A systems integrator that equips hotels, one property at a time, needs a room service delivery robot: a wheeled humanoid with a closed food compartment. Night staff are scarce, yet guests expect to be greeted. The robot carries an order from the kitchen, rides the lift, greets the guest with face, voice and arms, and opens the food to that guest only. In a narrow corridor it should move aside for people without turning its face from them. It works indoors, on carpet and stone, at times beside open stairs.

Each hotel wants its own colours. Its technician changes the battery with hand tools, and staff must be able to push a stopped robot out of the way. This is a premium product: looks and dependability come before price, but a small yearly number has to carry all one-off costs.

| Subject | Target or limit |
|---|---|
| Volume | 60 a year |
| Height | 1,500 mm |
| Doorway | 800 mm clear |
| Lift car | 1,100 x 1,400 mm; it turns round inside |
| Mass, empty | 85 kg at most |
| Food | 5 kg; a covered plate 250 mm across and 180 mm high |
| Each hand | 0.2 kg |
| Guest's controls | no higher than 1,220 mm |
| Travel, loaded | 0.8 m/s; ramps of 1 in 12; sills of 13 mm |
| Running | 8 h at 85 W average, from a 25.6 V supply |
| Existing dock | contacts 101 mm above the floor, 62 mm either side of the centre; 29 V, 10 A |
| Safety | ISO 13482; 25 mm finger gaps where the arms close (ISO 13854) |

---

## What the building asks of the wheels

I budget 66 kg. Adding up the pieces comes nearer 74 kg, an estimate until it is weighed, so I size everything for 80 kg with food.

- Ramp: 785 N x 0.083 = 65 N, plus 3% rolling drag, makes 89 N. On four wheels of 76 mm radius that is 1.7 N·m each.
- Sill: a wheel climbing 13 mm has its load 42.5 mm behind the edge. The front pair carries about 470 N and needs 20 N·m between them.
- Doorway: 800 mm sets the width over the arms.

## Turning round in a 1,100 mm lift

| Choice | Taken | Rejected, and why |
|---|---|---|
| Drive | four driven mecanum wheels | Two driven wheels and castors: the robot sweeps a 1,060 mm circle, which leaves 20 mm a side. Without sideways travel it must enter within 20 mm of the centre. |
| Food | box ahead of the waist | Inside the trunk: a 250 mm plate, a 40 mm spine and walls need over 300 mm of depth, where the waist has 218. In the base: guests stoop, and the battery loses its place. |
| Touch screen | on the chest | In the head: above 1,220 mm. |
| Stop button | beside the screen, 1,110 mm up | On the shoulder: 1,263 mm up, 43 mm too high for a guest. |

Each wheel has a 60 W gearmotor, 3.8 N·m rated and 8 N·m peak, at 120 rpm: 0.95 m/s. On the sill the front pair gives 16 N·m at peak, and the rear pair pushes.

The wheel overhangs its bearings, so a pod takes the load off the gearbox. With 235 N on a wheel, the outer 6002 bearing sees 235 x 56.5/22 = 600 N. The 15 mm shaft sees 235 N x 34.5 mm, or 24 MPa.

Mecanum wheels steer only while all four press on the floor. The rear axle therefore rocks on a pin, 3° each way. A 13 mm sill under one wheel needs 1.6° over the 476 mm track.

## Stopping before the stairs

The box brings the centre of mass forward. I estimate 173 mm behind the front axle and 440 mm up, so the rear wheels lift at 0.39 g. The spring brakes give 0.3 N·m x 25 = 7.5 N·m a wheel. As the rear goes light, I count only the front pair: 15/0.076 = 197 N, or 0.25 g. On a 1 in 12 descent the braking force, and with it the tipping load, is the same.

Ten downward eyes watch for drops. Those in the front wheel tracks meet the floor 200 mm ahead of the wheels. From 0.8 m/s the robot stops in 130 mm, plus 40 mm for a 50 ms delay. From 0.95 m/s it would need about 230 mm, so 0.8 m/s is the limit near stairs on the level. Down a 1 in 12 ramp the brakes leave only 0.17 g, and the limit is 0.7 m/s.

## A stack of plates under a spine

A 5 mm steel chassis plate carries both axles, with the battery on top and low. Turned pillars stack two decks and a waist plate above it, so each level is wired in the open. A welded tube frame would need a large jig and machining after welding.

From the waist plate rises a 40 mm extruded spine. Pushed from the front at 1,200 mm, the robot tips at 168 N, which gives 99 N·m at the spine's foot: 12 MPa, and 1.5 kN in each front screw.

Two 40 x 20 x 4 mm tubes carry the box. With 90 N of box and food, and 300 N leaning on a top front corner, the nearer tube sees about 165 N·m where it leaves the plate: 45 MPa.

## Arms that greet but do not lift

I allow 3.5 kg an arm, centred 260 mm below the shoulder, plus 0.2 kg in the hand. From the elbow down I allow 1.1 kg at 190 mm.

| Axis | Needs, N·m | Gives, N·m | Drive |
|---|---|---|---|
| Shoulder swing | 10.2 | 15 | worm gearmotor, 300:1 |
| Shoulder spread | under 10.2 | 12 | the same |
| Upper arm twist | 2.7 | 3 set, 5 available | hollow servo with brake |
| Elbow | 2.7 | 5 | the same |
| Wrist | under 0.1 | 1 | short hollow servo |
| Finger, load shared by four | 0.02 | 0.1 | micro worm servo, slip clutch |
| Neck turn | under 0.1 | 1.5 | hollow servo with brake |
| Neck nod | 0.5 | 2 | short hollow servo |

The arm servos are too weak for the shoulder. The worms lock themselves, so a power cut drops no arm. A fully spread arm puts 13 N·m on the swing shaft; its two 6805 bearings, 14.5 mm apart, take about 0.9 kN each. Neck, twist, elbow and wrist each have a double-row 3805 beside the servo, which then carries torque only.

The forearm's mouth would trap fingers as the elbow bends. A 25 mm foam pad closes it, and the rigid shelf below stays 27 mm from the elbow.

## Skins and structure for sixty a year

Sixty a year does not repay hardened moulds. Large open shells get one simple forming tool each; small shells with bosses and wells need none.

| Pieces | Material | Process, and what it asks |
|---|---|---|
| Chassis, axles, waist plate, shoulder yokes | mild steel S235, 3 to 6 mm | laser and bend, zinc; axle ends welded shut |
| Decks, shoulder beam, arm links, tray | aluminium 5052-H32, 2 to 5 mm | laser and bend; inner radii of 5 to 6.5 mm on the thicker sheets |
| Spine; tray arms | aluminium 6063-T6; 6061-T6 | sawn, drilled, tapped |
| Pods, housings, hubs; shoulder shafts | aluminium 6061-T6; 7075-T6 | turned; flats milled on the shafts |
| Wheel shafts; pillars | steel C45; 11SMnPb30 | turned; shaft seats ground |
| Skirts, chest and back | ABS, 3 mm | vacuum formed, routed; 3° draft, bosses bonded on |
| Fenders, bumpers, head and arm shells, palms, fingers | PA12 | nylon powder printing; precise holes drilled or broached |
| Box and door; its liner and back | ABS | cut from sheet, the shell bent hot; vacuum formed |
| Visor, forearm lenses | resin | printed, tinted or opal |
| Lidar window, hem band, ear rings and discs | acrylic | laser-cut, bent hot where curved |

The liner is a seamless pan that lifts out for washing. A permanent 200 N magnet holds the door shut, and lets go only while a current cancels its pull; a plain electromagnet would free the door in every power cut. A slotted stay stops the door at 120°.

## Power, stop and cables

The 25.6 V, 30 Ah pack gives 768 Wh. All motors at their rating draw 18 A through a 25 A fuse. The stop button opens two relays in series; drives lose power and brakes fall in. Its yellow bracket is screwed to the shoulder beam and reaches out through a hole in the chest shell, so the shell carries none of its wires. The dock feeds the pack through an ideal diode, so a flat robot charges without help from its computers.

In each arm one supply and data bus runs from drive to drive, through the hollow shafts of swing, twist and elbow and in a loop behind the spread drive, so no arm cable hangs outside. The door lock's lead crosses the gap between trunk and box.

## Building it and changing the battery

Axles and wheels go on the chassis first, then battery studs, base covers, decks, spine, arms and head. The front shells are screwed on from the open back. The box follows, then the back shell, the battery and the rear skirt.

For a battery change, the rear skirt comes off with eight screws and no wires. Three plugs and two screws free the pack, which slides out backwards.

## Check against the brief

| Target | Verdict |
|---|---|
| 60 a year, premium | no hardened moulds; not costed |
| Height 1,500 mm | met with the head level; about 1,514 mm with it tipped back |
| 800 mm doorway | met with arms drawn in: 2 x (290 + 92) = 764 mm; as they normally hang, 861 mm; steering with 18 mm a side to be tested |
| Turning in the lift | met on size, 1,060 mm about the middle of the base; about a point 60 mm further forward the box corners sweep 2 x √(418² + 220²) = 945 mm, which leaves 77 mm a side; fit and steering with the box's safety edge and the moved front axle to be tested; calling the lift by Wi-Fi or 4G needs a link to its controls, to be agreed with each hotel |
| Moving aside | met by sideways travel; the side eyes meet the floor only 164 mm outside the wheels' middle, so a sideways speed limit is to be worked out, and stopping at a drop beside the robot to be tested |
| Greeting the guest | eye display, loudspeaker and moving arms are there; the greeting itself to be tested |
| 85 kg | about 74 kg; to be weighed |
| 5 kg and the plate | met; 310 x 210 mm stay clear past the lock and the door's stay |
| 0.2 kg a hand | met on every axis |
| Controls below 1,220 mm | met: the touch area ends at 1,182 mm, the stop button at 1,130 mm |
| Speed and ramp | met on torque; 0.7 m/s at most down a ramp that ends near stairs; drag and grip on carpet and stone to be tested |
| 13 mm sill | to be tested |
| 8 h at 85 W | met when new, 9.0 h; an 11% loss of capacity uses up the margin, and the pack must then be replaced |
| Dock | contacts in place; whether it clears the rear safety edge, 2 mm proud of them, to be tested |
| Colours | met for body, head and arms, which are painted; the box and the hands stay white, and whether the hotels want those coloured too is still to be asked |
| Battery change | hand tools suffice; to be tested |
| Only the guest opens it | the magnet resists 184 N at the door's edge, with power or without; how hard a thief can pull there is to be worked out, and the magnet sized for it; a flat robot opens after a battery change; recognising the guest to be tested |
| Pushing a stopped robot | met by a brake key with power on and stop released; missed when flat or switched off: the key needs a reserve battery, wired through the stop button |
| 25 mm finger gaps | missed: the forearm's outer shield closes to about 13 mm, and 4 mm at full twist; the shield must be cut back to leave 25 mm to upper arm and elbow at every twist, with foam in its place; the metal link behind it stands back barely as far, so its gap is to be checked |
| ISO 13482 | to be tested |

The box costs stability: about 110 N from behind at 1,200 mm lifts the rear wheels. The front axle must move forward, and the front bumper with its safety edge and downward eyes too; how far is to be worked out from the hardest likely push down a 1 in 12 ramp, and tested. The box also leads the front safety edge by 190 mm, so lidar, sonars and cameras must stop the robot before contact. The box front needs a safety edge of its own; contact tests must set its depth and the speed near people, and it takes from the 77 mm a side left in the lift. The arm and neck joints have no hard stops of their own and rely on absolute encoders. Elbow, upper arm twist and shoulder spread must get them, as the finger gaps depend on all three. The front fenders are covers, not steps.

## It still tips, bumps and pinches

The model that follows doesn't yet have the changes called for above. All of them hold up its release.

design.py (build123d, millimetres) builds the pieces and their assembly, and ends with product, the parts list, where each made piece names the folder of its shop programs. Part 1 of 5:

FILE: design.py
"""Hotel room service robot: a humanoid on four mecanum wheels, with a food box at its waist. x forward, y to its left, z up."""
import math
from bisect import bisect
from contextlib import contextmanager
from functools import cache
from itertools import accumulate

from build123d import *


X, Y, Z = Vector(1, 0, 0), Vector(0, 1, 0), Vector(0, 0, 1)
CUT, KEEP, HERE = Mode.SUBTRACT, Mode.INTERSECT, Location()

# ---------------------------------------------------------------- axes
WHEEL_R, AXLE_X, WHEEL_Y = 76, 215, 238
ROCKER_Z = 84  # pivot of the rear axle
SHOULDER_Z, SPREAD_Y, ARM_SPLAY = 1143, 290, 5
ARM_Y, ELBOW_Z, WRIST_Z, KNUCKLE_Z = 26, -314, -566, -660  # in the arm's frame, from the spread axis
NOD_Z = 1340
DOOR_X, DOOR_Y, DOOR_OPEN, DOOR_MOST = 483, -196, 104, 120
ARM = Pos(0, SPREAD_Y, SHOULDER_Z) * Rot(ARM_SPLAY, 0, 0)

# ---------------------------------------------------------------- skin
# Rows: height, back, front, inner side, outer side, fullness behind, fullness in front (2 is an ellipse).
FORMED_WALL, WALL, SEAM = 3, 2, 0.3
SKIRT = ((96, -306, 308, -310, 310, 2.2, 2.05), (200, -303, 307, -310, 310, 2.2, 2.05), (260, -294, 304, -308, 308, 2.2, 2.05),
         (292, -287, 299, -303, 303, 2.2, 2.05), (335, -275, 282, -283, 283, 2.3, 2.15), (400, -253, 254, -251, 251, 2.5, 2.35),
         (480, -221, 217, -221, 221, 2.7, 2.55), (540, -192, 188, -201, 201, 2.9, 2.7), (575, -168, 162, -178, 178, 3, 2.9),
         (598, -140, 132, -150, 150, 3.1, 3.1), (612, -98, 92, -112, 112, 3.1, 3.1))
TORSO = ((556, -102, 102, -154, 154, 3.3, 3.3), (620, -104, 104, -156, 156, 3.3, 3.3), (700, -108, 110, -165, 165, 3.4, 3.4),
         (800, -111, 114, -175, 175, 3.4, 3.3), (900, -116, 119, -186, 186, 3.3, 3.1), (955, -119, 132, -192, 192, 3.2, 2.9),
         (1000, -122, 153, -197, 197, 3.2, 2.7), (1045, -124, 170, -200, 200, 3.1, 2.7), (1110, -126, 161, -202, 202, 3, 2.7),
         (1185, -122, 148, -201, 201, 3, 2.7), (1222, -114, 138, -195, 195, 3, 2.7), (1241, -100, 118, -180, 180, 3, 2.7),
         (1250, -80, 92, -156, 156, 3, 2.7))
HEAD = ((1280, -16, 64, -32, 32, 2, 2), (1289, -38, 89, -53, 53, 2, 2), (1312, -64, 109, -77, 77, 2.1, 2.1),
        (1355, -90, 121, -98, 98, 2.2, 2.2), (1400, -104, 123, -104, 104, 2.4, 2.2), (1424, -111, 121, -103, 103, 2.5, 2.3),
        (1437, -122, 118, -102, 102, 2.6, 2.5), (1450, -105, 113, -99, 99, 2.4, 3), (1475, -64, 105, -90, 90, 2.2, 3.7),
        (1492, -28, 95, -78, 78, 2.1, 3.8), (1500, -6, 76, -52, 52, 2, 3.4))
CAP = ((206, -60, 60, -59, 59, 2.1, 2.1), (222, -74, 75, -74, 74, 2.1, 2.4), (250, -82, 86, -82, 82, 2.1, 2.9),
       (285, -84, 89, -83, 83, 2.1, 3.1), (320, -83, 84, -78, 78, 2.1, 3.1), (348, -78, 66, -69, 69, 2.2, 2.8))  # along y; back is up
UPPER_ARM = ((-288, -46, 46, -21, 73, 2.2, 2.2), (-240, -48, 48, -23, 75, 2.4, 2.4), (-170, -50, 53, -36, 75, 2.5, 2.6),
             (-100, -51, 55, -50, 69, 2.6, 2.7), (-50, -51, 54, -52, 58, 2.8, 2.8), (-28, -47, 47, -50, 53, 3.2, 3.2),
             (0, -47, 47, -47, 47, 3.6, 3.6), (22, -46, 46, -41, 41, 3.6, 3.6), (38, -38, 38, -28, 28, 3.2, 3.2), (46, -20, 20, -11, 11, 2.6, 2.6))
FOREARM = ((-602, -24, 28, 8, 82, 2.3, 2.3), (-588, -37, 41, -3, 88, 2.5, 2.5), (-560, -45, 49, -10, 92, 2.6, 2.6),
           (-520, -48, 58, -14, 86, 2.6, 2.7), (-470, -49, 64, -17, 79, 2.6, 2.7), (-410, -49, 63, -19, 76, 2.6, 2.7),
           (-360, -47, 51, -22, 77, 2.7, 2.7), (-320, -44, 36, -22, 77, 3, 3), (-298, -38, 26, -18, 74, 3.2, 3.2),
           (-281, -26, 15, -8, 66, 3.2, 3.2), (-274, -12, 7, 2, 56, 3, 3))
PALM = ((-651, -45, 45, 14, 38, 5, 5), (-636, -46, 46, 9, 42, 3.6, 3.6), (-612, -42, 42, 4, 46, 2.7, 2.7),
        (-586, -32, 32, 1, 50, 2.2, 2.2), (WRIST_Z, -28, 28, 0, 52, 2, 2))
FORM_DRAFT = 3
BALL_SEAM_X, BALL_SEAM_Z, CAP_SEAM_Y, PALM_SEAM_Z = 29, -30, 228, -640

# ---------------------------------------------------------------- base covers
DRUM_R, DRUM_Z, LEDGE_Z, NOSE_Y, NOSE_Z, NOSE_SEAM_Z = 296, 76, 198, 180, 116, 156
HEM_R, HEM_Z, HEM_T, BAND_TOP, TRAIN_Z = 305, 254, 8, 290, 120
BAND_R, BAND_ARC, WINDOW_T = HEM_R - 5, 179, 2
WINDOW_LINE = ((2, -288), (150, -222), (254, -92), (254, 92), (150, 222), (2, 288))
FENDER_R, FENDER_Z, FENDER_Y, FENDER_FOOT = 106, 80, 290, 86
TAIL_X, TAIL_Y, TAIL_Z = (-315, -100), (152, 288), (100, 206)  # the rear fender's box
TAIL_STEP, TAIL_WEB, TAIL_RAIL_X = (-128, 240), 3, -236  # the step in its front end, its walls there, and the rear end of its rail
GRILLE_Z, GRILLE_R, GRILLE_HOLE, CONE_R, CONE_DROP = 400, 101, 204, 56, 66
SONAR_Z, CLIFF_Z, CLIFF_PITCH, CONTACT_Y, CONTACT_Z = 172, 76, 78, 62, 101
CLIFF_DIP, CLIFF_SPLAY = 20, 45
EDGE, FRONT_EDGE_Z, REAR_EDGE_Z, EDGE_LEAD_Y = 8, 108, 88, 125  # the bumpers' safety edges
REAR_EDGE_LINE = ((-268, -150), (-311, -90), (-311, 90), (-268, 150))
SKIRT_EYE_Y, SKIRT_EYE_Z, SIDE_EYE_PITCH = 163, 326, 62
FLANK_SONAR, TAIL_SONAR, RELEASE_BUTTON = (-28, DRUM_R, 153), (-279, 0, 317), (-286.5, 0, 247)
PETAL_LINE, PETAL_RISE = ((-20, 308), (-112, 322), (-134, 384), (0, 540), (196, 312)), 1.5  # the raised panel on each side of the skirt
WAIST_OPENING, TORSO_FOOT = (212, 314, 90), 572  # long, wide, corner radius

# ---------------------------------------------------------------- frame
SHEET, CHASSIS_T, WAIST_T, YOKE_T, END_T = 3, 5, 5, 5, 6
PLATE, PLATE_R, DECK_T, DECK_R = 5, 6.5, 4, 5  # aluminium links and decks, and the inner radii of their bends
BEND, AXLE_HALF = PLATE + PLATE_R, 32.5
EDGE_BREAK = 0.3  # chamfer on the open edges of both axles and the tray
CHASSIS_Z, CHASSIS_R, POD_Y, ROCKER_TOP = 125, 284, 158, 111
FLOOR_Z = CHASSIS_Z + CHASSIS_T
PILLAR_D, LOW_PILLAR, HIGH_PILLAR = 16, 132, 166.5
LOW_DECK_Z = FLOOR_Z + LOW_PILLAR + DECK_T  # upper faces
HIGH_DECK_Z = LOW_DECK_Z + HIGH_PILLAR + DECK_T
WAIST_Z = HIGH_DECK_Z + HIGH_PILLAR + WAIST_T
SPINE, SPINE_X, SPINE_TOP, SPINE_PORT, SPINE_BOLTS = 40, -58, 1190, 13, (1020, 1110, 1175)
BACK_X, FRAME_Y, FRAME_FOOT, FRAME_TOP = SPINE_X + SPINE / 2, 184, 992, 1222
BEAM_X, BUFFER_Y, LEAD_Y, BUSH_HOLE = BACK_X + PLATE, 126, 100, 24
FORK_HALF = AXLE_HALF + 2 + WAIST_T


def square(a, b=None):
    """Four points at plus and minus a and b."""
    return [(i * a, k * (b or a)) for i in (1, -1) for k in (1, -1)]


def both(*points):
    """The points, and their twins on the other side."""
    return [(p[0], side * p[1], *p[2:]) for p in points for side in (1, -1)]


def polar(radius, angles):
    return [(radius * math.cos(math.radians(a)), radius * math.sin(math.radians(a))) for a in angles]


PILLARS, BEAM_SCREWS, PIVOT_SCREWS = square(60, 100), square(14, 130), square(14, 16)
FENDER_SCREWS, TAIL_SCREWS = ((142, 160), (172, 160)), ((-94, 241), (-172, 141))
SIDE_SCREWS, NOSE_SCREWS = ((-60, 250), (97, 228)), both((253, 78))
BUMPER_SCREWS = {"Front bumper": both((270, 42), (255, 104)), "Rear bumper": both((-272, 42), (-260, 94))}
FLUSH_SCREWS = {5: [(x - AXLE_X, y) for x, y in PIVOT_SCREWS], 4: BUMPER_SCREWS["Rear bumper"]}  # by thread; the battery slides over them
FLUSH_Z = FLOOR_Z - 0.1
COUNTERSINKS = {3: (3.4, 6.8), 4: (4.5, 9.2), 5: (5.5, 11.4)}  # hole and rim for ISO 10642 heads
INSERT_D, INSERT_L, LUG_TOP = 5, 8, FLOOR_Z + 10
TAIL_BRACKET_SCREWS, HUB_WAY = both((-254, 18)), (168, 30)
HEM_SCREWS = polar(270, (-85, -52, -12, 12, 52, 85))
CLIFF_X, REAR_CLIFF_X, CONTACT_X, BAR_SCREW_Y = 276, -283, -290, 26
DECK_SCREWS, DECK_RESTS, SCREEN_SCREWS, TRAY_BOLTS = both((0, 62)), both((0, 108)), both((33, 41)), (-20, 30)
DECK_WAYS = [(-222, 0), (-222, -100), (114, -125), *both((-75, 160), (-222, 60))]
# Bonded brackets of the front shells: the frame's face, half the screw spacing, height.
BRACKETS = {"Front hem bracket": (190, 126, 306), "Front hip bracket": (150, 130, 458), "Belly bracket": (88, 36, 632), "Chest bracket": (BEAM_X, 84, 1005)}
# Screw wells of the rear shells, by their seats. Those that end on the seam meet a boss in the front shell, the others a lug of the base.
WELLS = {"collar": (0, 184, 1207), "rib": (0, 180, 990), "flank": (0, 155, 804), "loin": (0, 139, 660),
         "hip": (0, 185, 509), "hem": (0, 286, 302), "arch": (-46, 294, 214), "tail": (-283, 94, 144)}
WELL_D, WELL_BORE, WELL_SEAT, WELL_WEB, WELL_SLOT = 14, 9, 3, 24, 16
WELL_LIP, WELL_NOTCH = 1.6, 8.6  # where a bore runs out through the skin, a notch leaves its lip so thick
# A well that meets the skin at a flat angle has a head, which fills a slot with square edges: x of the centres of its ends
WELL_HEADS = {"collar": (-69, -45), "rib": (-76, -56), "flank": (-78, -68), "loin": (-76, -66), "hip": (-133, -109), "hem": (-100, -40), "arch": (-108, -60)}
TRUNK_WELLS = [name for name, seat in WELLS.items() if seat[2] > WAIST_Z]
SKIRT_WELLS = [name for name in WELLS if name not in TRUNK_WELLS]

# ---------------------------------------------------------------- joints
CASE_R, HORN_R, PIN_R, CABLE_BORE = 24, 9, 16, 11  # bolt circles of all drives, and the bore of their hollow shafts
CASE_SCREWS, HORN_SCREWS, YOKE_SCREWS = polar(CASE_R, range(45, 360, 90)), polar(HORN_R, (0, 180, 90, 270)), polar(PIN_R, range(45, 360, 90))
HORN_PIN, HORN_PIN_D, HORN_PIN_L = polar(HORN_R, [45]), 3, 20  # an ISO 2338 dowel through the hub keys a palm or the head to its servo
HORN_PIN_HOLE, HORN_PIN_DRILL = 3.02, 3.1  # its slip fit; a sintered hole comes out small, and is drilled
LIMITER_D, HORN_WASHER = 5, 0.5  # brass sleeves take the clamp of the hub's screws through a nylon piece
HEEL_SCREWS = polar(CASE_R, (90, 135, 225, 270))  # where a link's web stands over the servo
SERVO_R, SERVO_FLAT, LONG_SERVO, SHORT_SERVO, SERVO_SIDE_Z = 29, 28, 40, 32, (12, 22)
HUB_END, HOUSING_L, SHOULDER_HOUSING_L, SHOULDER_END = 14, 10, 24, 33
SPIGOT_R, SPIGOT_L, SPIGOT_HOLE = 36.98 / 2, 2, 37.5  # each drive's spigot centres it in the bearing seat
JOINT_SEAT, SHOULDER_SEATS = (SPIGOT_L, SPIGOT_L + 10), (2.5, 17)
LINK_LEG, LINK_LEAN = 17, 5  # the arm links are channels
WORM_DEPTH, WORM_LENGTH, SHAFT_FLATS, SHAFT_FLAT_END, SHOULDER_HOLE = 36, 122, 17, -21, 62
YOKE_Y, CHEEK_X = FRAME_Y + SHOULDER_END, 48
WEB_X = CHEEK_X - SHOULDER_END  # front face of the upper arm link
KNEE_DROP, KNEE_SET = 64, 27  # the angle bracket of elbow and neck: hub face to cross axis, and hub axis to servo
TWIST_Z = ELBOW_Z + KNEE_DROP + LONG_SERVO + HUB_END
WEB_Y = ARM_Y - KNEE_SET + LONG_SERVO + HUB_END  # inner face of the forearm link
WRIST_SERVO_Z = WRIST_Z + SHORT_SERVO + HUB_END
POD_L, POD_FLANGE, POD_SEATS, KEY_Z, KEY_L = 50, 6, (19, 41), 77, 30
MOTOR_SHAFT, MOTOR_KEY, SOCKET_L = 12, 4, 14.5
SEAT_6002, SEAT_6805 = 32.01 / 2, 37.01 / 2  # H7: the outer rings stand still and slide in; only the inner rings are pressed
NECK_6002, NECK_6805, WHEEL_SEAT, HUB_BORE = 15.01 / 2, 25.01 / 2, 14.98 / 2, 12
ROLLERS, ROLLER_R, ROLLER_L, WHEEL_HALF = 12, 11, 62, 28
CAP_SCREWS = ((-12, 57), (12, 57))
UPPER_FRONT_SCREWS, UPPER_BACK_SCREW = ((26, -62), (15, -168)), (27, -95)
ELBOW_SCREWS = ((22, ELBOW_Z - 35), (41, ELBOW_Z + 42))
ELBOW_LIP_X, ELBOW_NOTCH = -14, 6  # where the lower screw's well runs out through the barrel, a notch leaves a blunt lip
FORE_OUTER_SCREWS, FORE_INNER_SCREWS = ((-9, -375), (9, -435)), ((8, -392), (0, -480))
# A soft pad shuts the forearm's mouth; with the elbow fully bent, the shelf under it stays 27 from the collar (ISO 13854 asks 25 for a finger).
CHEEK_Y, PAD_TOP, PAD_T = WEB_Y - 2.2, ELBOW_Z - 44, 25

# ---------------------------------------------------------------- chest, head, hands
SCREEN_LEAN, SCREEN_W, SCREEN_H, SCREEN_T, CAMERA_V, MIC_Y = 9, 232, 142, 24, 88, 85
SCREEN = Plane(origin=(139, 0, 1115), x_dir=Y, z_dir=X.rotate(Axis.Y, -SCREEN_LEAN))
FRONT_NECKLINE = ((117, 1043), (117, 1214), (160, 1232), (184, 1268))
BACK_NECKLINE = ((92, 1197), (160, 1232), (184, 1268))
SLOT_Y, SLOT_W, SLOT_Z, SLOT_CAP_Z = 124, 26, (592, 895), 931
BUTTON_X, BUTTON_Y, BUTTON_Z = -24, 140, 1251  # power, on the right shoulder, outside the head's sweep
STOP_BUTTON, STOP_SCREWS = (141, 150, 1110), ((36, 1092), (36, 1128))  # beside the screen, in a guest's reach; x and z of its bracket's screws
PINHOLE_Z, BELLY_COVER = 1012, (100, 617, 660)  # half width, foot, top
NECK_R, NECK_TOP, HEAD_SEAM = 40, 1300, 62
FLARE_LAND, FLARE_HALF = 1, 25  # where the seam crosses an ear's flare, the face shell ends in a land
FACE_LIP_L, FACE_LIP_ROOT, FACE_LIP_PLAY = 8, 4, 0.3  # the face shell's lip enters the head shell and carries its front edge
FACE_LIP_LEAD, FACE_LIP_TAPER = 2, 0.99  # its lead-in: length, and size at the tip
FACE_LIP_FOOT, FACE_LIP_BREAK = 1310, 32  # it ends above the neck's opening, and so far above and below the middle of each ear
EAR_X, EAR_Y, EAR_Z, EAR_R, EAR_DISC_R = 8, 118, 1403, 49, 40
VISOR_T, VISOR_TOP, VISOR_X, VISOR_APEX_X = 1.5, 1420, 80, -80
VISOR_LINE = ((5, 1306.5), (23, 1304), (58, 1312), (74, 1336), (79, 1360), (79, VISOR_TOP))  # at VISOR_X
BROW_EYES = ((-24, 1476), (6, 1476), (18, 1476), (-35, 1453), (35, 1453))  # bearing, height; the last two are blind windows
FOREARM_EYES = ((84, -482), (24, -424), (160, -440))  # windows with no sensors behind them
HEAD_WALL_X, EAR_BOARD_Y, FACE_Z, DEPTH_CAMERA_Z = 66, 78, 1380, 1473
FACE_SCREWS, SKULL_SCREWS = both((HEAD_WALL_X, 42, 1440)), both((-50, 30, 1390))
LENS_LINE = ((-42, -513), (50, -513), (4, -574))
FINGER_PITCH, INDEX_CURL = 22, 25
KNUCKLE_KEY, KNUCKLE_KEY_L, KNUCKLE_FORK = 4, 18, 11.2
KNUCKLE_HOLE = 4.05  # the square hole is sintered at the key's size, comes out small, and is broached to this
THUMB = Plane(origin=(52, -4, -630), x_dir=(0.42, 0, 0.76), z_dir=(-0.76, 0.5, 0.42)).location * Rot(0, 0, -70)
DIGITS = {"index": ("Finger", Pos(1.5 * FINGER_PITCH, ARM_Y, KNUCKLE_Z)), "middle": ("Middle finger", Pos(0.5 * FINGER_PITCH, ARM_Y, KNUCKLE_Z)),
          "ring": ("Finger", Pos(-0.5 * FINGER_PITCH, ARM_Y, KNUCKLE_Z)), "little": ("Little finger", Pos(-1.5 * FINGER_PITCH, ARM_Y, KNUCKLE_Z)),
          "thumb": ("Thumb", THUMB)}

# ---------------------------------------------------------------- box
BOX_X, BOX_W, BOX_H, BOX_BEVEL, BOX_T, BOX_FRAME_T, BOX_BACK = (154, 472), 440, 308, 32, 4, 6, 22
TUBE_W, TUBE_H, TUBE_T, TUBE_X, TRAY_T, TRAY_W = 20, 40, 4, (-36, 462), 2, 316
TRAY_EYE, TRAY_COVER = (245, TRAY_W / 2, -23), (100, 28, 3)
BOX_BACK_T, LINER_T, DOOR_T, ARMATURE_T, CUSHION_T = 2.7, 1.3, 6, 3, 1.5
LINER, LINER_X = (304, 328, 33), 318  # long, wide, deep
BOX_Z, GLUE_LINE = WAIST_Z + TUBE_H + TRAY_T, 0.1
BOX_MID, OPENING = BOX_Z + BOX_H / 2, (336, 232)
BOX_SCREWS, HINGE_Z, LATCH_Z = both((190, SLOT_Y), (440, SLOT_Y)), (724, 888), 834
LOCK_SCREWS = [(-38, 12), (-38, -12)]  # from the left wall, and from the middle of the lock
HINGE_SCREWS, ARMATURE_Y = [(13, 12), (13, -12)], BOX_W / 2 - BOX_T - 62 - DOOR_Y  # from the hinge line
# A slotted stay under the roof stops the door, on a lever of 50 about the hinges
STAY_PIVOT, STAY_STUD, STAY_Z = Vector(-12, 90), Vector(462, -68), 906  # on the shut door from its hinge line, and in the box
STAY_W, STAY_T, STAY_GAP, STAY_HOLE, STAY_SHANK = 14, 2, 2.6, 5.8, (5.5, 8)

# ---------------------------------------------------------------- electric units
BOARD_T, BOARD_R, SPACER, MOUNT_H = 1.6, 3, 6, 4
TRUNK_NETS = ["+24V", "KEY", "ON", "GND", "STOP1", "STOP2"]
# Cased units: length, width, height, and where each stands.
CASES = {"Battery": (300, 160, 95, [Pos(-80, 0, FLOOR_Z)]), "Wheel driver": (120, 66, 34, [Pos(0, y, FLOOR_Z) for y in (180, -180)]),
         "Motion controller": (60, 120, 26, [Pos(122, 0, FLOOR_Z)]), "Speaker": (96, 140, 156, [Pos(104, 0, LOW_DECK_Z)]),
         "Navigation computer": (130, 140, 48, [Pos(-15, 0, HIGH_DECK_Z)]), "Router": (56, 84, 24, [Pos(102, 0, HIGH_DECK_Z)]),
         "Sensor hub": (70, 60, 18, [Pos(0, 0, CHASSIS_Z) * Rot(180, 0, 0)])}
# The battery slides in from behind, under the tail bracket: its front tabs fork under two shoulder screws, and two screws hold its rear tabs.
BATTERY_STUDS, BATTERY_SCREWS, BATTERY_TAB, STUD_SHANK = both((79, 68)), both((-246, 68)), 3.8, (7, 4)
DOCK_NOTCH = polar(CHASSIS_R, [207])
# Boards: length, width, holes.
BOARDS = {"Power board": (120, 210, [*square(54, 99), (-53, 27), (31, -32)]), "Chest board": (130, 70, square(60, 30)),
          "Forearm board": (40, 96, [(8, 42), (-8, 2)]), "Ear board": (48, 48, [(17, 0), (-17, 0)])}
POWER_BOARD = Pos(-140, 0, LOW_DECK_Z + SPACER)
CHEST_BOARD = Plane(origin=(BEAM_X + SPACER, 0, 1060), x_dir=Y, z_dir=X).location
FOREARM_BOARD = Plane(origin=(0, WEB_Y + PLATE + SPACER, -502), x_dir=-X, z_dir=Y).location
EAR_BOARD = Plane(origin=(EAR_X, EAR_BOARD_Y, EAR_Z), x_dir=Z, z_dir=Y).location
LIDAR_X, LIDAR_SCREWS = 198, polar(26, (0, 120, 240))
SIDE_SENSOR, SIDE_SENSOR_SCREWS = Rot(0, 0, 80.5) * Pos(270, 0, FLOOR_Z), both((-15, 24))
FLOOR_SENSOR, FLOOR_SENSOR_SCREWS = Pos(0, 262, CHASSIS_Z) * Rot(0, 0, 90), [(-18, 0), (-32, 0)]
# Plugs: width, height and depth of their sockets.
PLUGS = {"JST PH 4": (9.8, 4.5, 4.5), "JST PH 2": (5.8, 4.5, 4.5), "JST XH 4": (12.3, 5.7, 5), "JST XH 2": (7.3, 5.7, 5), "JST GH 4": (6.2, 4.2, 3),
         "JST PH 8": (17.8, 4.5, 4.5), "JST GH 6": (8.8, 4.2, 3), "JST GH 10": (13.8, 4.2, 3), "JST SH 3": (4, 2.8, 2.5),
         "JST PHD 2x2": (5.8, 5, 4.5), "Nano-Fit 2x2": (6, 6.5, 6),  # these two pass the joints' hollow shafts
         "Micro-Fit 2x5": (15.9, 6.9, 6), "XT60": (15.5, 8.2, 8), "XT30": (10.2, 5.2, 6), "RJ45": (13.5, 13, 13)}
# Sockets of the bought units: plug, mouth, way out, way along the pins.
SERVO_SOCKETS = {name: ("JST PHD 2x2", Vector(SERVO_R, 0, 9).rotate(Axis.Z, a), X.rotate(Axis.Z, a), Y.rotate(Axis.Z, a)) for name, a in (("left", 22.5), ("right", -22.5))}
SOCKETS = {
    "Battery": {"main": ("XT60", (-141, 0, 95), Z, Y), "charge": ("XT30", (-141, -60, 95), Z, Y), "data": ("JST GH 4", (-139, 56, 95), Z, Y)},
    "Wheel driver": {"front": ("Micro-Fit 2x5", (60, 0, 22), X, Y), "rear": ("Micro-Fit 2x5", (-60, 0, 22), -X, Y),
                     "power": ("XT30", (-48, 0, 34), Z, Y), "can": ("JST GH 4", (48, 0, 34), Z, Y), "release": ("JST PH 2", (-52, 16, 34), Z, Y)},
    "Motion controller": {"left can": ("JST GH 4", (-16, 48, 26), Z, X), "right can": ("JST GH 4", (-16, -48, 26), Z, X),
                          "left side": ("JST PH 8", (4, 48, 26), Z, X), "right side": ("JST PH 8", (4, -48, 26), Z, X), "hub": ("JST GH 4", (30, 30, 18), X, Y),
                          "sonar": ("JST PH 4", (20, 10, 26), Z, Y), "cliff": ("JST GH 6", (30, -8, 16), X, Y), "host": ("JST XH 4", (-8, -10, 26), Z, X)},
    "Sensor hub": {"can": ("JST GH 4", (35, -16, 9), X, Y), "rear": ("JST GH 10", (-35, -12, 9), -X, Y),
                   "left": ("JST GH 4", (0, -30, 9), -Y, X), "right": ("JST GH 4", (0, 30, 9), Y, X)},
    "Speaker": {"in": ("JST XH 2", (-48, 0, 100), -X, Y)},
    "Navigation computer": {"power": ("JST XH 2", (-65, 30, 24), -X, Y), "base": ("JST XH 4", (30, -70, 26), -Y, X), "lidar": ("JST PH 4", (30, 70, 26), Y, X),
                            "left skirt": ("JST GH 4", (8, 70, 26), Y, X), "right skirt": ("JST GH 4", (8, -70, 26), -Y, X),
                            "audio": ("JST XH 2", (-14, 70, 26), Y, X), "bus": ("JST GH 4", (54, -20, 48), Z, Y), "door": ("JST PH 4", (54, 30, 48), Z, Y),
                            "net": ("RJ45", (54, -50, 48), Z, Y), "status": ("JST GH 4", (-65, -30, 24), -X, Y), "tail": ("JST PH 4", (-65, 47, 24), -X, Y)},
    "Router": {"power": ("JST PH 2", (0, -42, 14), -Y, X), "computer": ("RJ45", (14, -24, 24), Z, Y), "screen": ("RJ45", (0, 10, 24), Z, Y)},
    "Lidar": {"out": ("JST PH 4", (0, 0, 0), Z, Y)}, "Sonar": {"out": ("JST PH 4", (0, 0, -22), -Z, Y)},
    "Cliff sensor bar": {"out": ("JST GH 4", (-14, 0, 11), Z, Y)}, "Floor sensor": {"out": ("JST GH 4", (-8, 0, -20), -X, Y)},
    "Charging block": {"beacon": ("JST GH 4", (16, 15, 4), X, Y)},
    "Side sensor": {"out": ("JST PH 4", (0, 0, 28), Z, Y)}, "Skirt sensor": {"out": ("JST GH 4", (-5, 0, 0), -X, Y)},
    "Screen": {"power": ("JST XH 2", (80, -40, -SCREEN_T), -Z, X), "net": ("RJ45", (0, -58, -SCREEN_T), -Z, X),
               "camera": ("JST GH 4", (80, 40, -SCREEN_T), -Z, X), "head": ("JST PH 4", (-80, 20, -SCREEN_T), -Z, X)},
    "Chest camera": {"out": ("JST GH 4", (80, 0, 0), -Z, X)},
    "Face display": {"in": ("JST PHD 2x2", (0, 33, -16), -X, Y), "power": ("JST PH 2", (0, 43, -16), -X, Y), "camera": ("JST GH 4", (0, 0, 18), -X, Y),
                     "left ear": ("JST PH 2", (0, 22, 18), -X, Y), "right ear": ("JST PH 2", (0, -22, 18), -X, Y)},
    "Depth camera": {"out": ("JST GH 4", (0, 0, 0), -X, Y)},
    "Stop button": {"out": ("JST PH 4", (0, 0, -30), -Z, Y)}, "Power button": {"out": ("JST PH 2", (0, 0, -30), -Z, Y)},
    "Release button": {"out": ("JST PH 2", (0, 0, -30), -Z, Y)}, "Finger servo": {"in": ("JST SH 3", (0, 0, 32), Z, X)},
    "Shoulder gearmotor": {"in": ("Nano-Fit 2x2", (WORM_LENGTH, 0, -26), X, Y), "out": ("Nano-Fit 2x2", (WORM_LENGTH, 0, -10), X, Y)},
    "Long servo": SERVO_SOCKETS, "Short servo": SERVO_SOCKETS}


# ================================================================ modelling helpers
def even(rows, count):
    """Rows at even steps, on curves that pass through the given ones and never overshoot them."""
    steps = [math.hypot(b[0] - a[0], max(abs(v - u) for u, v in zip(a[1:5], b[1:5]))) for a, b in zip(rows, rows[1:])]
    rates = [[(v - u) / h for u, v in zip(a, b)] for a, b, h in zip(rows, rows[1:], steps)]
    slopes = [rates[0], *([2 * p * q / (p + q) if p * q > 0 else 0 for p, q in zip(a, b)] for a, b in zip(rates, rates[1:])), rates[-1]]
    out = []
    for i in range(count):
        s, k = i * sum(steps) / (count - 1), 0
        while k < len(steps) - 1 and s > steps[k]:
            s, k = s - steps[k], k + 1
        t, h = s / steps[k], steps[k]
        out.append([(1 + 2 * t) * (1 - t) ** 2 * a + t * (1 - t) ** 2 * h * p + t * t * (3 - 2 * t) * b + t * t * (t - 1) * h * q
                    for a, b, p, q in zip(rows[k], rows[k + 1], slopes[k], slopes[k + 1])])
    return out


def half_section(row, side, draft, count):
    """Evenly spaced points on the front (1) or back (-1) half of a row, counter-clockwise; it leans in by the draft."""
    z, back, front, y0, y1, n_back, n_front = row
    deep, power = (front, n_front) if side > 0 else (back, n_back)
    half, lean, fine = (y1 - y0) / 2, math.tan(math.radians(draft)) * abs(deep), []
    for k in range(241):
        c, s = math.cos(k * math.pi / 240), math.sin(k * math.pi / 240) * (0 < k < 240)
        r = (abs(c) ** power + s ** power) ** (-1 / power)
        fine.append((deep * r * s, (y0 + y1) / 2 - side * (half - lean * r * s) * r * c, z))
    run = [0, *accumulate(math.dist(a, b) for a, b in zip(fine, fine[1:]))]
    spots = [(min(bisect(run, s := run[-1] * k / count), 240) - 1, s) for k in range(count + 1)]
    return [Vector(fine[i]) + (Vector(fine[i + 1]) - Vector(fine[i])) * ((s - run[i]) / (run[i + 1] - run[i])) for i, s in spots]


def slope(points, k):
    """The step from point to point along a row of points, at the k-th."""
    if k == 0:
        return points[1] * 2 - points[0] * 1.5 - points[2] * 0.5
    if k == len(points) - 1:
        return points[-1] * 1.5 - points[-2] * 2 + points[-3] * 0.5
    return (points[k + 1] - points[k - 1]) * 0.5


@cache
def skin(rows, inset=0, side=0, ends=(0, 0), draft=0, fine=(18, 12)):
    """A smooth solid along z through the rows, or its front or back half; inset lies under the skin, ends move its two end faces up."""
    halves = []
    for way in ([side] if side else [1, -1]):
        grid = [half_section(row, way, draft, fine[1]) for row in even(rows, fine[0])]
        columns, edges = list(zip(*grid)), []
        for i, line in enumerate(grid):
            points = []
            for k, p in enumerate(line):
                on_seam = k in (0, fine[1])
                along = X * (way if k == 0 else -way) if on_seam else slope(line, k)
                q = p - along.cross(slope(columns[k], i)).normalized() * inset
                points.append(Vector(q.X, q.Y, p.Z + ends[0] if i == 0 else p.Z + ends[1] if i == fine[0] - 1 else q.Z))
            ways = [slope(points, 0), slope(points, fine[1])]
            ways = ways if draft else [X * v.X for v in ways]
            edges.append(Edge.make_spline(points, ways, parameters=list(range(fine[1] + 1)), scale=False))
        halves.append(edges)
    if side:
        halves.append([Edge.make_line(edge @ 1, edge @ 0) for edge in halves[0]])
    return Solid.make_loft([Wire(pair) for pair in zip(*halves)])


def skirt(side, inset=0, ends=(0, 0)):
    return skin(SKIRT, inset, side, ends, FORM_DRAFT, (32, 18))


def torso(side, inset=0, ends=(0, 0)):
    """The trunk, with the flat of the screen across its chest."""
    whole = skin(TORSO, inset, side, ends, FORM_DRAFT, (48, 18))
    return whole if side < 0 else whole.split(SCREEN.offset(-inset), Keep.BOTTOM)


def head(inset=0):
    return skin(HEAD, inset, 0, (inset, -inset), 0, (36, 12))


def row_at(rows, z):
    close = even(rows, 200)
    k = bisect([row[0] for row in close], z)
    share = (z - close[k - 1][0]) / (close[k][0] - close[k - 1][0])
    return [a + (b - a) * share for a, b in zip(close[k - 1], close[k])]


def behind(rows, y, z):
    """The x of a formed rear shell's skin."""
    return min(half_section(row_at(rows, z), -1, FORM_DRAFT, 1000), key=lambda p: abs(p.Y - y)).X


def on_skin(rows, z, bearing):
    """The point of a skin at height z that lies toward the bearing (0 is ahead, 90 to the left) from the middle of its section."""
    _, back, front, y0, y1, n_back, n_front = row_at(rows, z)
    (c, s), = polar(1, [bearing])
    deep, power = (front, n_front) if c > 0 else (back, n_back)
    r = (abs(c / deep) ** power + abs(2 * s / (y1 - y0)) ** power) ** (-1 / power)
    return Vector(r * c, (y0 + y1) / 2 + r * s, z)


def spot(rows, z, bearing):
    """A place on a skin, with z square to it."""
    p = on_skin(rows, z, bearing)
    return facing(p, (on_skin(rows, z, bearing + 1) - p).cross(on_skin(rows, z + 1, bearing) - p))


def facing(point, way, x=None):
    """A place at the point, with its z along the way."""
    return Plane(origin=point, z_dir=way, x_dir=x).location


def level(points, z=0):
    return [(x, y, z) for x, y in points]


def carried(place, points):
    """Points of a piece, seen from where that piece is placed."""
    return [(place * Pos(*p)).position for p in points]


def block(x, y, z, mode=Mode.ADD, r=0, along=Axis.Z):
    """A block between the pairs x, y and z (one number: so far each way); r rounds its edges along one axis."""
    spans = [sorted(v) if isinstance(v, tuple) else (-v, v) for v in (x, y, z)]
    solid = Solid.make_box(*(b - a for a, b in spans), Plane(origin=[a for a, _ in spans]))
    add(solid.fillet(r, solid.edges().filter_by(along)) if r else solid, mode=mode)


def rods(d, points, way, length, mode=Mode.ADD, within=None):
    """Round bosses from the points along the way; within: the body in whose wall they end."""
    solids = [Solid.make_cylinder(d / 2, length, Plane(origin=p, z_dir=way)) for p in points]
    add([part for s in solids for part in (s & within).solids()] if within else solids, mode=mode)


def holes(d, points, way, depth):
    rods(d, points, way, depth, CUT)


def sunk_holes(points, way, depth, thread=3):
    """Countersunk holes, from the points along the way."""
    hole, rim = COUNTERSINKS[thread]
    holes(hole, points, way, depth)
    add([Solid.make_cone(rim / 2, hole / 2, (rim - hole) / 2, Plane(origin=p, z_dir=way)) for p in points], mode=CUT)


def insert_holes(points, way):
    """Seats for heat-set M4 inserts."""
    holes(INSERT_D - 0.05, points, way, INSERT_L + 1)


def turned(profile, mode=Mode.ADD, place=HERE):
    """A profile of (radius, z), revolved about z."""
    add(place * Solid.revolve(Face(Wire.make_polygon([(r, 0, z) for r, z in profile])), 360, Axis.Z), mode=mode)


def flange(root, out, up, width, leg, t=SHEET, r=None, angle=90):
    """A flange bent toward up with the inner radius r, or one thickness. root: the middle of the line where the inner face starts to bend."""
    root, along = Vector(root), out.cross(up)
    cut = Face(Wire.make_polygon([root + along * (i * width / 2) - up * k for i, k in ((1, 0), (-1, 0), (-1, t), (1, t))]))
    axis = Axis(root + up * (r or t), along)
    add([Solid.extrude(cut, out * -(t + 1)), Solid.revolve(cut, angle, axis), Solid.extrude(cut.rotate(axis, angle), out.rotate(Axis((0, 0, 0), along), angle) * leg)])


def outline(points, r, grow=0):
    """A sketch through the points, with corners of radius r, grown all round."""
    turning = sum(a[0] * b[1] - a[1] * b[0] for a, b in zip(points, [*points[1:], points[0]]))
    with BuildSketch() as shape:
        Polygon(*(points if turning > 0 else points[::-1]), align=None)
        fillet(shape.vertices(), r)
        if grow:
            offset(amount=grow)
    return shape.sketch


def symmetric(line):
    """A line of (across, up) on the left, closed by its twin on the right."""
    return [*line, *((-y, z) for y, z in reversed(line))]


def sockets(unit):
    """Sinks a bought unit's sockets into it; the large ones are only 2 deep"""
    for kind, mouth, out, row in SOCKETS[unit].values():
        wide, high, deep = PLUGS[kind]
        with Locations(facing(mouth, out, row)):
            Box(wide + 0.4, high + 0.4, 2 * deep + 0.4 if high < 8 else 4, mode=CUT)


def other_hand(left):
    with BuildPart() as right:
        mirror(left, about=Plane.XZ)
    return right.part


def feet(unit):
    """The screw holes of a cased unit."""
    length, width = CASES[unit][:2]
    return square(length / 2 - 10, width / 2 + 7)


def foot_holes(*units):
    """Where a plate is tapped for the units that stand on it."""
    return [(p.X, p.Y) for unit in units for place in CASES[unit][3] for p in carried(place, feet(unit))]


def bracket_screws(name, drop=0):
    x, y, z = BRACKETS[name]
    return both((x, y, z - drop))


def window_spot(side, share):
    """A screw's place on one of the lidar window's five sides, above the beam."""
    a, b = Vector(WINDOW_LINE[side]), Vector(WINDOW_LINE[side + 1])
    return facing(a + (b - a) * share + Z * (HEM_Z - 14), (b - a).cross(Z), Z)


def floor_eyes(d, eyes, length):
    """Barrels from the points that look down at the floor, each toward its bearing."""
    for point, bearing in eyes:
        way = X.rotate(Axis.Y, CLIFF_DIP).rotate(Axis.Z, bearing)
        rods(d, [point], way, length)
        holes(d - 6, [Vector(point) + way * length], -way, 0.5)


WINDOW_SPOTS = [window_spot(*where) for where in ((2, 0.8), (3, 0.16), (3, 0.4), (4, 0.2), (4, 0.55))]
BROW_SPOTS = [spot(HEAD, z, bearing) for bearing, z in BROW_EYES]
FOREARM_SPOTS = [spot(FOREARM, z, bearing) for bearing, z in FOREARM_EYES]


# ================================================================ running gear
POD = ((16.5, -5.5), (17.5, -5.5), (18, -5), (18, 0), (29, 0), (29, POD_FLANGE - 1), (28, POD_FLANGE), (19.5, POD_FLANGE), (19.5, POD_L - 0.5), (19, POD_L),
       (16.5, POD_L), (SEAT_6002, POD_L - 0.5), (SEAT_6002, POD_SEATS[1]), (14, POD_SEATS[1]), (14, POD_SEATS[0] + 9), (SEAT_6002, POD_SEATS[0] + 9), (SEAT_6002, -5))
SHAFT_END = WHEEL_Y - POD_Y + WHEEL_HALF - 0.5
WHEEL_SHAFT = ((0, 0), (11.5, 0), (12, 0.5), (12, 16), (9.75, 18.25), (9.75, POD_SEATS[0]), (NECK_6002, POD_SEATS[0]), (NECK_6002, POD_L),
               (WHEEL_SEAT, POD_L + 1), (WHEEL_SEAT, SHAFT_END - 0.5), (7, SHAFT_END), (0, SHAFT_END))
BEARING_SPACER = ((7.6, 0), (9.75, 0), (9.75, POD_SEATS[1] - POD_SEATS[0] - 9), (7.6, POD_SEATS[1] - POD_SEATS[0] - 9))
HUB_CAP = ((3.3, 0), (52, 0), (52, 3), (50.8, 4.2), (45, 4.2), (44, 6), (6.7, 6), (3.3, 2.6))
PIN_LAND = 2 * FORK_HALF + 1  # longer than the fork is wide, so that the nut does not pinch the rocker
ROCKER_PIN = ((0, -8), (8.5, -8), (9, -7.5), (9, 0), (5.975, 0), (5.975, PIN_LAND - 0.3), (5.7, PIN_LAND), (4, PIN_LAND), (4, PIN_LAND + 2), (5, PIN_LAND + 2),
              (5, PIN_LAND + 15), (4, PIN_LAND + 16), (0, PIN_LAND + 16))


def make_chassis_plate():
    with BuildPart() as plate:
        with BuildSketch():
            Circle(CHASSIS_R)
            with Locations(*square(AXLE_X + 9, 292)):
                RectangleRounded(240, 240, 12, mode=CUT)
        extrude(amount=CHASSIS_T)
        holes(9, PILLARS, Z, CHASSIS_T)
        holes(5, [(AXLE_X + x, y) for x, y in BEAM_SCREWS], Z, CHASSIS_T)
        for d, points in FLUSH_SCREWS.items():
            sunk_holes(level(points, CHASSIS_T), -Z, CHASSIS_T, d)
        holes(5, BATTERY_STUDS + BATTERY_SCREWS, Z, CHASSIS_T)
        holes(BUSH_HOLE, [*square(AXLE_X, LEAD_Y), HUB_WAY], Z, CHASSIS_T)
        holes(18, [(CLIFF_X - 14, 0)], Z, CHASSIS_T)
        holes(30, DOCK_NOTCH, Z, CHASSIS_T)
        holes(4.5, both(*FENDER_SCREWS, *TAIL_SCREWS, *SIDE_SCREWS) + NOSE_SCREWS + BUMPER_SCREWS["Front bumper"], Z, CHASSIS_T)
        sensors = [(p.X, p.Y) for p in carried(SIDE_SENSOR, SIDE_SENSOR_SCREWS) + carried(FLOOR_SENSOR, FLOOR_SENSOR_SCREWS)]
        holes(4, both(*sensors) + foot_holes("Wheel driver", "Motion controller", "Sensor hub"), Z, CHASSIS_T)
    return plate.part


def axle_beam(top):
    """A channel over the wheels' axis, open below for the gearmotors."""
    under, half = top - WHEEL_R - SHEET, POD_Y - END_T
    block(AXLE_HALF - 8, half, (under, under + SHEET))
    for way in (1, -1):
        flange(((AXLE_HALF - 2 * SHEET) * way, 0, under), X * way, -Z, 2 * half, 39)
    holes(BUSH_HOLE + 3, both((0, LEAD_Y, under)), Z, SHEET)


def make_front_axle():
    with BuildPart() as beam:
        axle_beam(CHASSIS_Z)
        holes(5.5, BEAM_SCREWS, Z, 60)
    return beam.part


def make_rocker():
    with BuildPart() as beam:
        axle_beam(ROCKER_TOP)
        holes(16, [(-40, 0, ROCKER_Z - WHEEL_R)], X, 80)
    return beam.part


def end_plate(top):
    """Closes a channel with a corner weld outside, and is clamped between gearmotor and pod; x runs down."""
    with BuildPart() as plate:
        block((WHEEL_R - top + 1.5, 30), AXLE_HALF - 1.5, (-END_T, 0))
        fillet(plate.edges().filter_by(Axis.Z).group_by(Axis.X)[-1], 20)
        fillet(plate.edges().filter_by(Axis.Z).group_by(Axis.X)[0], 4.5)
        holes(36.4, [(0, 0)], -Z, END_T)
        holes(4.5, CASE_SCREWS, -Z, END_T)
    return plate.part


def make_axle_end_plate():
    return end_plate(CHASSIS_Z)


def make_rocker_end_plate():
    return end_plate(ROCKER_TOP)


def make_rocker_fork():
    under = CHASSIS_Z - ROCKER_Z - WAIST_T
    with BuildPart() as fork:
        block(27, 27, (under, under + WAIST_T))
        for way in (1, -1):
            flange(((FORK_HALF - 2 * WAIST_T) * way, 0, under), X * way, -Z, 54, under + 12, WAIST_T)
        holes(12, [(-45, 0, 0)], X, 90)
        holes(5, PIVOT_SCREWS, Z, 50)
    return fork.part


def make_rocker_pin():  # a tommy bar holds its head
    with BuildPart() as pin:
        turned(ROCKER_PIN)
        holes(4.2, [(-9, 0, -4)], X, 18)
    return pin.part


def make_wheel_pod():  # seats for two 6002 bearings and the gearmotor's spigot
    with BuildPart() as pod:
        turned(POD)
        holes(4.5, CASE_SCREWS, Z, POD_FLANGE)
    return pod.part


def make_wheel_shaft():  # keyways for DIN 6885 keys: 5 x 5 at the wheel, and through the socket's wall the gearmotor's 4 x 4
    with BuildPart() as shaft:
        turned(WHEEL_SHAFT)
        holes(MOTOR_SHAFT, [(0, 0)], Z, SOCKET_L)
        with BuildSketch(Plane.YZ.offset(5)):
            SlotOverall(2 * SOCKET_L - 0.4, MOTOR_KEY, rotation=90)
        extrude(amount=8, mode=CUT)
        holes(6, [(0, 0, SHAFT_END)], -Z, 13)
        with BuildSketch(Plane.YZ.offset(4.5)):
            with Locations((0, KEY_Z)):
                SlotOverall(KEY_L, 4.98, rotation=90)
        extrude(amount=4, mode=CUT)
    return shaft.part


def make_bearing_spacer():
    with BuildPart() as spacer:
        turned(BEARING_SPACER)
    return spacer.part


def make_hub_cap():
    with BuildPart() as cap:
        turned(HUB_CAP)
    return cap.part


def roller_places(hand):
    return [Rot(0, 0, k * 360 / ROLLERS) * Pos(WHEEL_R - ROLLER_R, 0, 0) * Rot(-45 * hand, 0, 0) for k in range(ROLLERS)]

def make_mecanum_wheel(hand):
    """Hub, toothed side plates and roller bolts of the bought wheel; bore 15 H7 with a 5 mm keyway."""
    with BuildPart() as bolt:
        rods(4, [(0, 0, -ROLLER_L / 2 - 2)], Z, ROLLER_L + 4)
        for end in (1, -1):
            block((-15, 5), 7, (end * (ROLLER_L / 2 + 0.2), end * (ROLLER_L / 2 + 2.2)), r=4)
            rods(7, [(0, 0, end * (ROLLER_L / 2 + 2))], Z * end, 3)
    with BuildPart() as wheel:
        for end in (1, -1):
            tooth = [Vector(57, -2 * end * hand), Vector(69, 12 * end * hand), Vector(67, 17.5 * end * hand), Vector(54, 17.5 * end * hand)]
            corners = [p.rotate(Axis.Z, k * 360 / ROLLERS) for k in range(ROLLERS) for p in tooth[::end * hand]]
            with BuildSketch(Plane.XY.offset(end * (WHEEL_HALF - 1))):
                Polygon(*corners, align=None)
            extrude(amount=1, both=True)
        nose = POD_Y + POD_L - WHEEL_Y
        turned(((0, nose), (10, nose), (10, nose + 2), (22, nose + 4), (22, WHEEL_HALF), (0, WHEEL_HALF)))
        with Locations(*roller_places(hand)):
            add(bolt.part)
        holes(15, [(0, 0, nose)], Z, 70)
        block((0, 9.8), 2.5, 40, CUT)
    return wheel.part


def make_roller():
    with BuildPart() as roller:
        with BuildSketch(Plane.XZ):
            with BuildLine():
                crown = ThreePointArc((6.8, -ROLLER_L / 2), (ROLLER_R, 0), (6.8, ROLLER_L / 2))
                Polyline(crown @ 1, (2, ROLLER_L / 2), (2, -ROLLER_L / 2), crown @ 0)
            make_face()
        revolve(axis=Axis.Z)
    return roller.part


def make_wheel_gearmotor():  # gearbox, motor, brake and encoder
    with BuildPart() as motor:
        turned(((0, -139), (24, -139), (24, -124), (27, -124), (27, -102), (28.5, -102), (28.5, -50), (26, -50), (26, -12), (28, -12), (28, 0),
                (15.98, 0), (15.98, 5), (6.05, 5), (6.05, -20), (0, -20)))
        holes(4, CASE_SCREWS, -Z, 9)
    return motor.part


def make_wheel_gearmotor_shaft():  # with its key
    r = MOTOR_SHAFT / 2
    with BuildPart() as shaft:
        turned(((0, -20), (r, -20), (r, 5), (r - 0.01, 5), (r - 0.01, 19.5), (r - 0.5, 20), (0, 20)))
        with BuildSketch(Plane.YZ.offset(r - 2.5)):
            with Locations((0, 12.7)):
                SlotOverall(14, MOTOR_KEY - 0.01, rotation=90)
        extrude(amount=MOTOR_KEY)
    return shaft.part


def make_key():
    with BuildPart() as key:
        with BuildSketch(Plane.YZ):
            SlotOverall(KEY_L, 5, rotation=90)
        extrude(amount=5)
    return key.part


def make_rocker_bush():
    with BuildPart() as bush:
        turned(((6, -5), (7.7, -5), (8.02, -4.5), (8.02, 0), (11, 0), (11, 1.5), (6, 1.5)))
    return bush.part


# ================================================================ frame
def pillar_profile(length):
    r = PILLAR_D / 2
    return ((0, 0), (r - 0.5, 0), (r, 0.5), (r, length - 0.5), (r - 0.5, length), (4, length), (4, length + 14), (3, length + 15), (0, length + 15))


def pillar(length):
    """An M8 stud on top, an M8 thread below, and a cross hole for a tommy bar."""
    with BuildPart() as post:
        turned(pillar_profile(length))
        holes(8, [(0, 0)], Z, 15)
        holes(5.5, [(-PILLAR_D / 2, 0, 40)], X, PILLAR_D)
    return post.part


def make_low_pillar():
    return pillar(LOW_PILLAR)


def make_high_pillar():
    return pillar(HIGH_PILLAR)


def make_low_deck():
    tab_x = BRACKETS["Front hem bracket"][0] - DECK_T - DECK_R
    with BuildPart() as deck:
        with BuildSketch():
            Circle(280)
            with Locations(*both((tab_x + 57, 145))):
                RectangleRounded(120, 80, 2, mode=CUT)
            with Locations(*both((0, 218))):
                RectangleRounded(200, 60, 25, mode=CUT)
        extrude(amount=-DECK_T)
        for root in both((tab_x, 145, 0)):
            flange(root, X, Z, 66, 69, DECK_T, DECK_R)
        holes(4.5, bracket_screws("Front hem bracket", LOW_DECK_Z), -X, DECK_T)
        eye = SKIRT_EYE_Z - LOW_DECK_Z
        holes(10, both((tab_x, SKIRT_EYE_Y, eye)), X, 10)
        holes(3.4, both((tab_x, SKIRT_EYE_Y - 10, eye), (tab_x, SKIRT_EYE_Y + 10, eye)), X, 10)
        holes(9, PILLARS, -Z, DECK_T)
        holes(4.5, HEM_SCREWS, -Z, DECK_T)
        holes(4, foot_holes("Speaker") + TAIL_BRACKET_SCREWS, -Z, DECK_T)
        holes(3, [(p.X, p.Y) for p in carried(POWER_BOARD, BOARDS["Power board"][2])], -Z, DECK_T)
        holes(3.4, [(LIDAR_X + x, y) for x, y in LIDAR_SCREWS], -Z, DECK_T)
        holes(20, [(LIDAR_X, 0)], -Z, DECK_T)
        holes(BUSH_HOLE, DECK_WAYS, -Z, DECK_T)
        holes(14, BATTERY_SCREWS, -Z, DECK_T)  # for the key to the battery's screws
    return deck.part


def make_high_deck():
    edge = BRACKETS["Front hip bracket"][0] - DECK_T - DECK_R
    with BuildPart() as deck:
        block(edge - 3, 156, (-DECK_T, 0), r=8)
        flange((edge, 0, 0), X, Z, 290, 27, DECK_T, DECK_R)
        holes(4.5, bracket_screws("Front hip bracket", HIGH_DECK_Z), -X, DECK_T)
        holes(9, PILLARS, -Z, DECK_T)
        holes(4, foot_holes("Navigation computer", "Router"), -Z, DECK_T)
        block((-124, -92), 55, DECK_T, CUT, 10)  # cable ways
        for side in (1, -1):
            block(42, (95 * side, 135 * side), DECK_T, CUT, 10)
    return deck.part


def make_waist_plate():
    edge = BRACKETS["Belly bracket"][0] - 2 * WAIST_T
    with BuildPart() as plate:
        block((-edge - 4, edge - 2), 137, (-WAIST_T, 0), r=42)
        flange((edge, 0, 0), X, Z, 100, 32, WAIST_T)
        holes(4.5, bracket_screws("Belly bracket", WAIST_Z), -X, WAIST_T)
        holes(9, PILLARS, -Z, WAIST_T)
        holes(5.5, [(SPINE_X + x, y) for x, y in square(SPINE_PORT)], -Z, WAIST_T)
        holes(5, both(*((x, SLOT_Y) for x in TRAY_BOLTS)), -Z, WAIST_T)
        block((-26, 56), 45, WAIST_T, CUT, 14)  # cable way
    return plate.part


def spine_section():
    """A hollow extrusion with a lobe for a screw in each corner."""
    with BuildSketch() as section:
        RectangleRounded(SPINE, SPINE, 2)
        with BuildSketch(mode=CUT) as room:
            Rectangle(SPINE - 7, 15)
            Rectangle(15, SPINE - 7)
            fillet(room.vertices(), 2.5)
    return section.sketch


def make_spine():
    with BuildPart() as spine:
        extrude(spine_section(), SPINE_TOP - WAIST_Z)
        holes(5, square(SPINE_PORT), Z, 12)
        holes(5.5, [(0, 0, z - WAIST_Z) for z in SPINE_BOLTS], X, SPINE)
        holes(9, [(0, 0, z - WAIST_Z) for z in SPINE_BOLTS], -X, SPINE)  # the screws' heads pass, and bear on the front wall
    return spine.part


def make_shoulder_beam():
    """A back plate with a cheek for each shoulder and a shelf for the neck; its origin lies on the shoulders' axis."""
    top, side_y = FRAME_TOP - SHOULDER_Z, FRAME_Y - BEND - 3
    edge = [(FRAME_Y - 50, FRAME_FOOT - SHOULDER_Z), (side_y, -70), (side_y, 50), (122, top - BEND - 3)]
    with BuildPart() as beam:
        extrude(Plane.YZ.offset(BACK_X) * outline(symmetric(edge), 4), PLATE)
        for side in (1, -1):
            flange((BEAM_X, (FRAME_Y - BEND) * side, -8), Y * side, X, 100, 69, PLATE, PLATE_R)
        flange((BEAM_X, 0, top - BEND), Z, X, 226, 69, PLATE, PLATE_R)
        holes(SPIGOT_HOLE, [(0, -FRAME_Y, 0)], Y, 2 * FRAME_Y)
        holes(4.5, [(x, -FRAME_Y, z) for x, z in CASE_SCREWS], Y, 2 * FRAME_Y)
        holes(16, [(0, 0, top), (-14, -48, top)], -Z, PLATE)
        holes(4.5, level(CASE_SCREWS + SCREEN_SCREWS, top), -Z, PLATE)
        holes(3.8, level(DECK_SCREWS, top), -Z, PLATE)
        holes(5, [(BACK_X, 0, z - SHOULDER_Z) for z in SPINE_BOLTS], X, PLATE)
        holes(4.5, bracket_screws("Chest bracket", SHOULDER_Z), -X, PLATE)
        holes(3, [(BACK_X, p.Y, p.Z - SHOULDER_Z) for p in carried(CHEST_BOARD, BOARDS["Chest board"][2])], X, PLATE)
        holes(50, both((BACK_X, 70, 2)), X, PLATE)
        holes(4.5, [(x, FRAME_Y - PLATE, z - SHOULDER_Z) for x, z in STOP_SCREWS], Y, PLATE)
    return beam.part


def make_screen_bracket():
    """Hangs under the neck's shelf, and carries the screen on a VESA 75 pattern."""
    back, angle = SCREEN.offset(-SCREEN_T - PLATE), 90 - SCREEN_LEAN
    under = FRAME_TOP - 2 * PLATE
    corner = back.origin.X - (under - back.origin.Z) * math.tan(math.radians(SCREEN_LEAN))
    root = corner - PLATE_R * math.tan(math.radians(angle / 2))
    with BuildPart() as bracket:
        block((12, root), 50, (under, under + PLATE))
        flange((root, 0, under), X, -Z, 100, 141, PLATE, PLATE_R, angle)
        block((0, 26), 28, (under, FRAME_TOP), CUT, 4)
        holes(4, level(SCREEN_SCREWS, under), Z, PLATE)
        holes(4.5, carried(back.location, square(37.5)), back.z_dir, PLATE)
        holes(3.4, carried(back.location, [(30, CAMERA_V), (-30, CAMERA_V)]), back.z_dir, PLATE)
        holes(60, [back.origin], back.z_dir, PLATE)
    return bracket.part
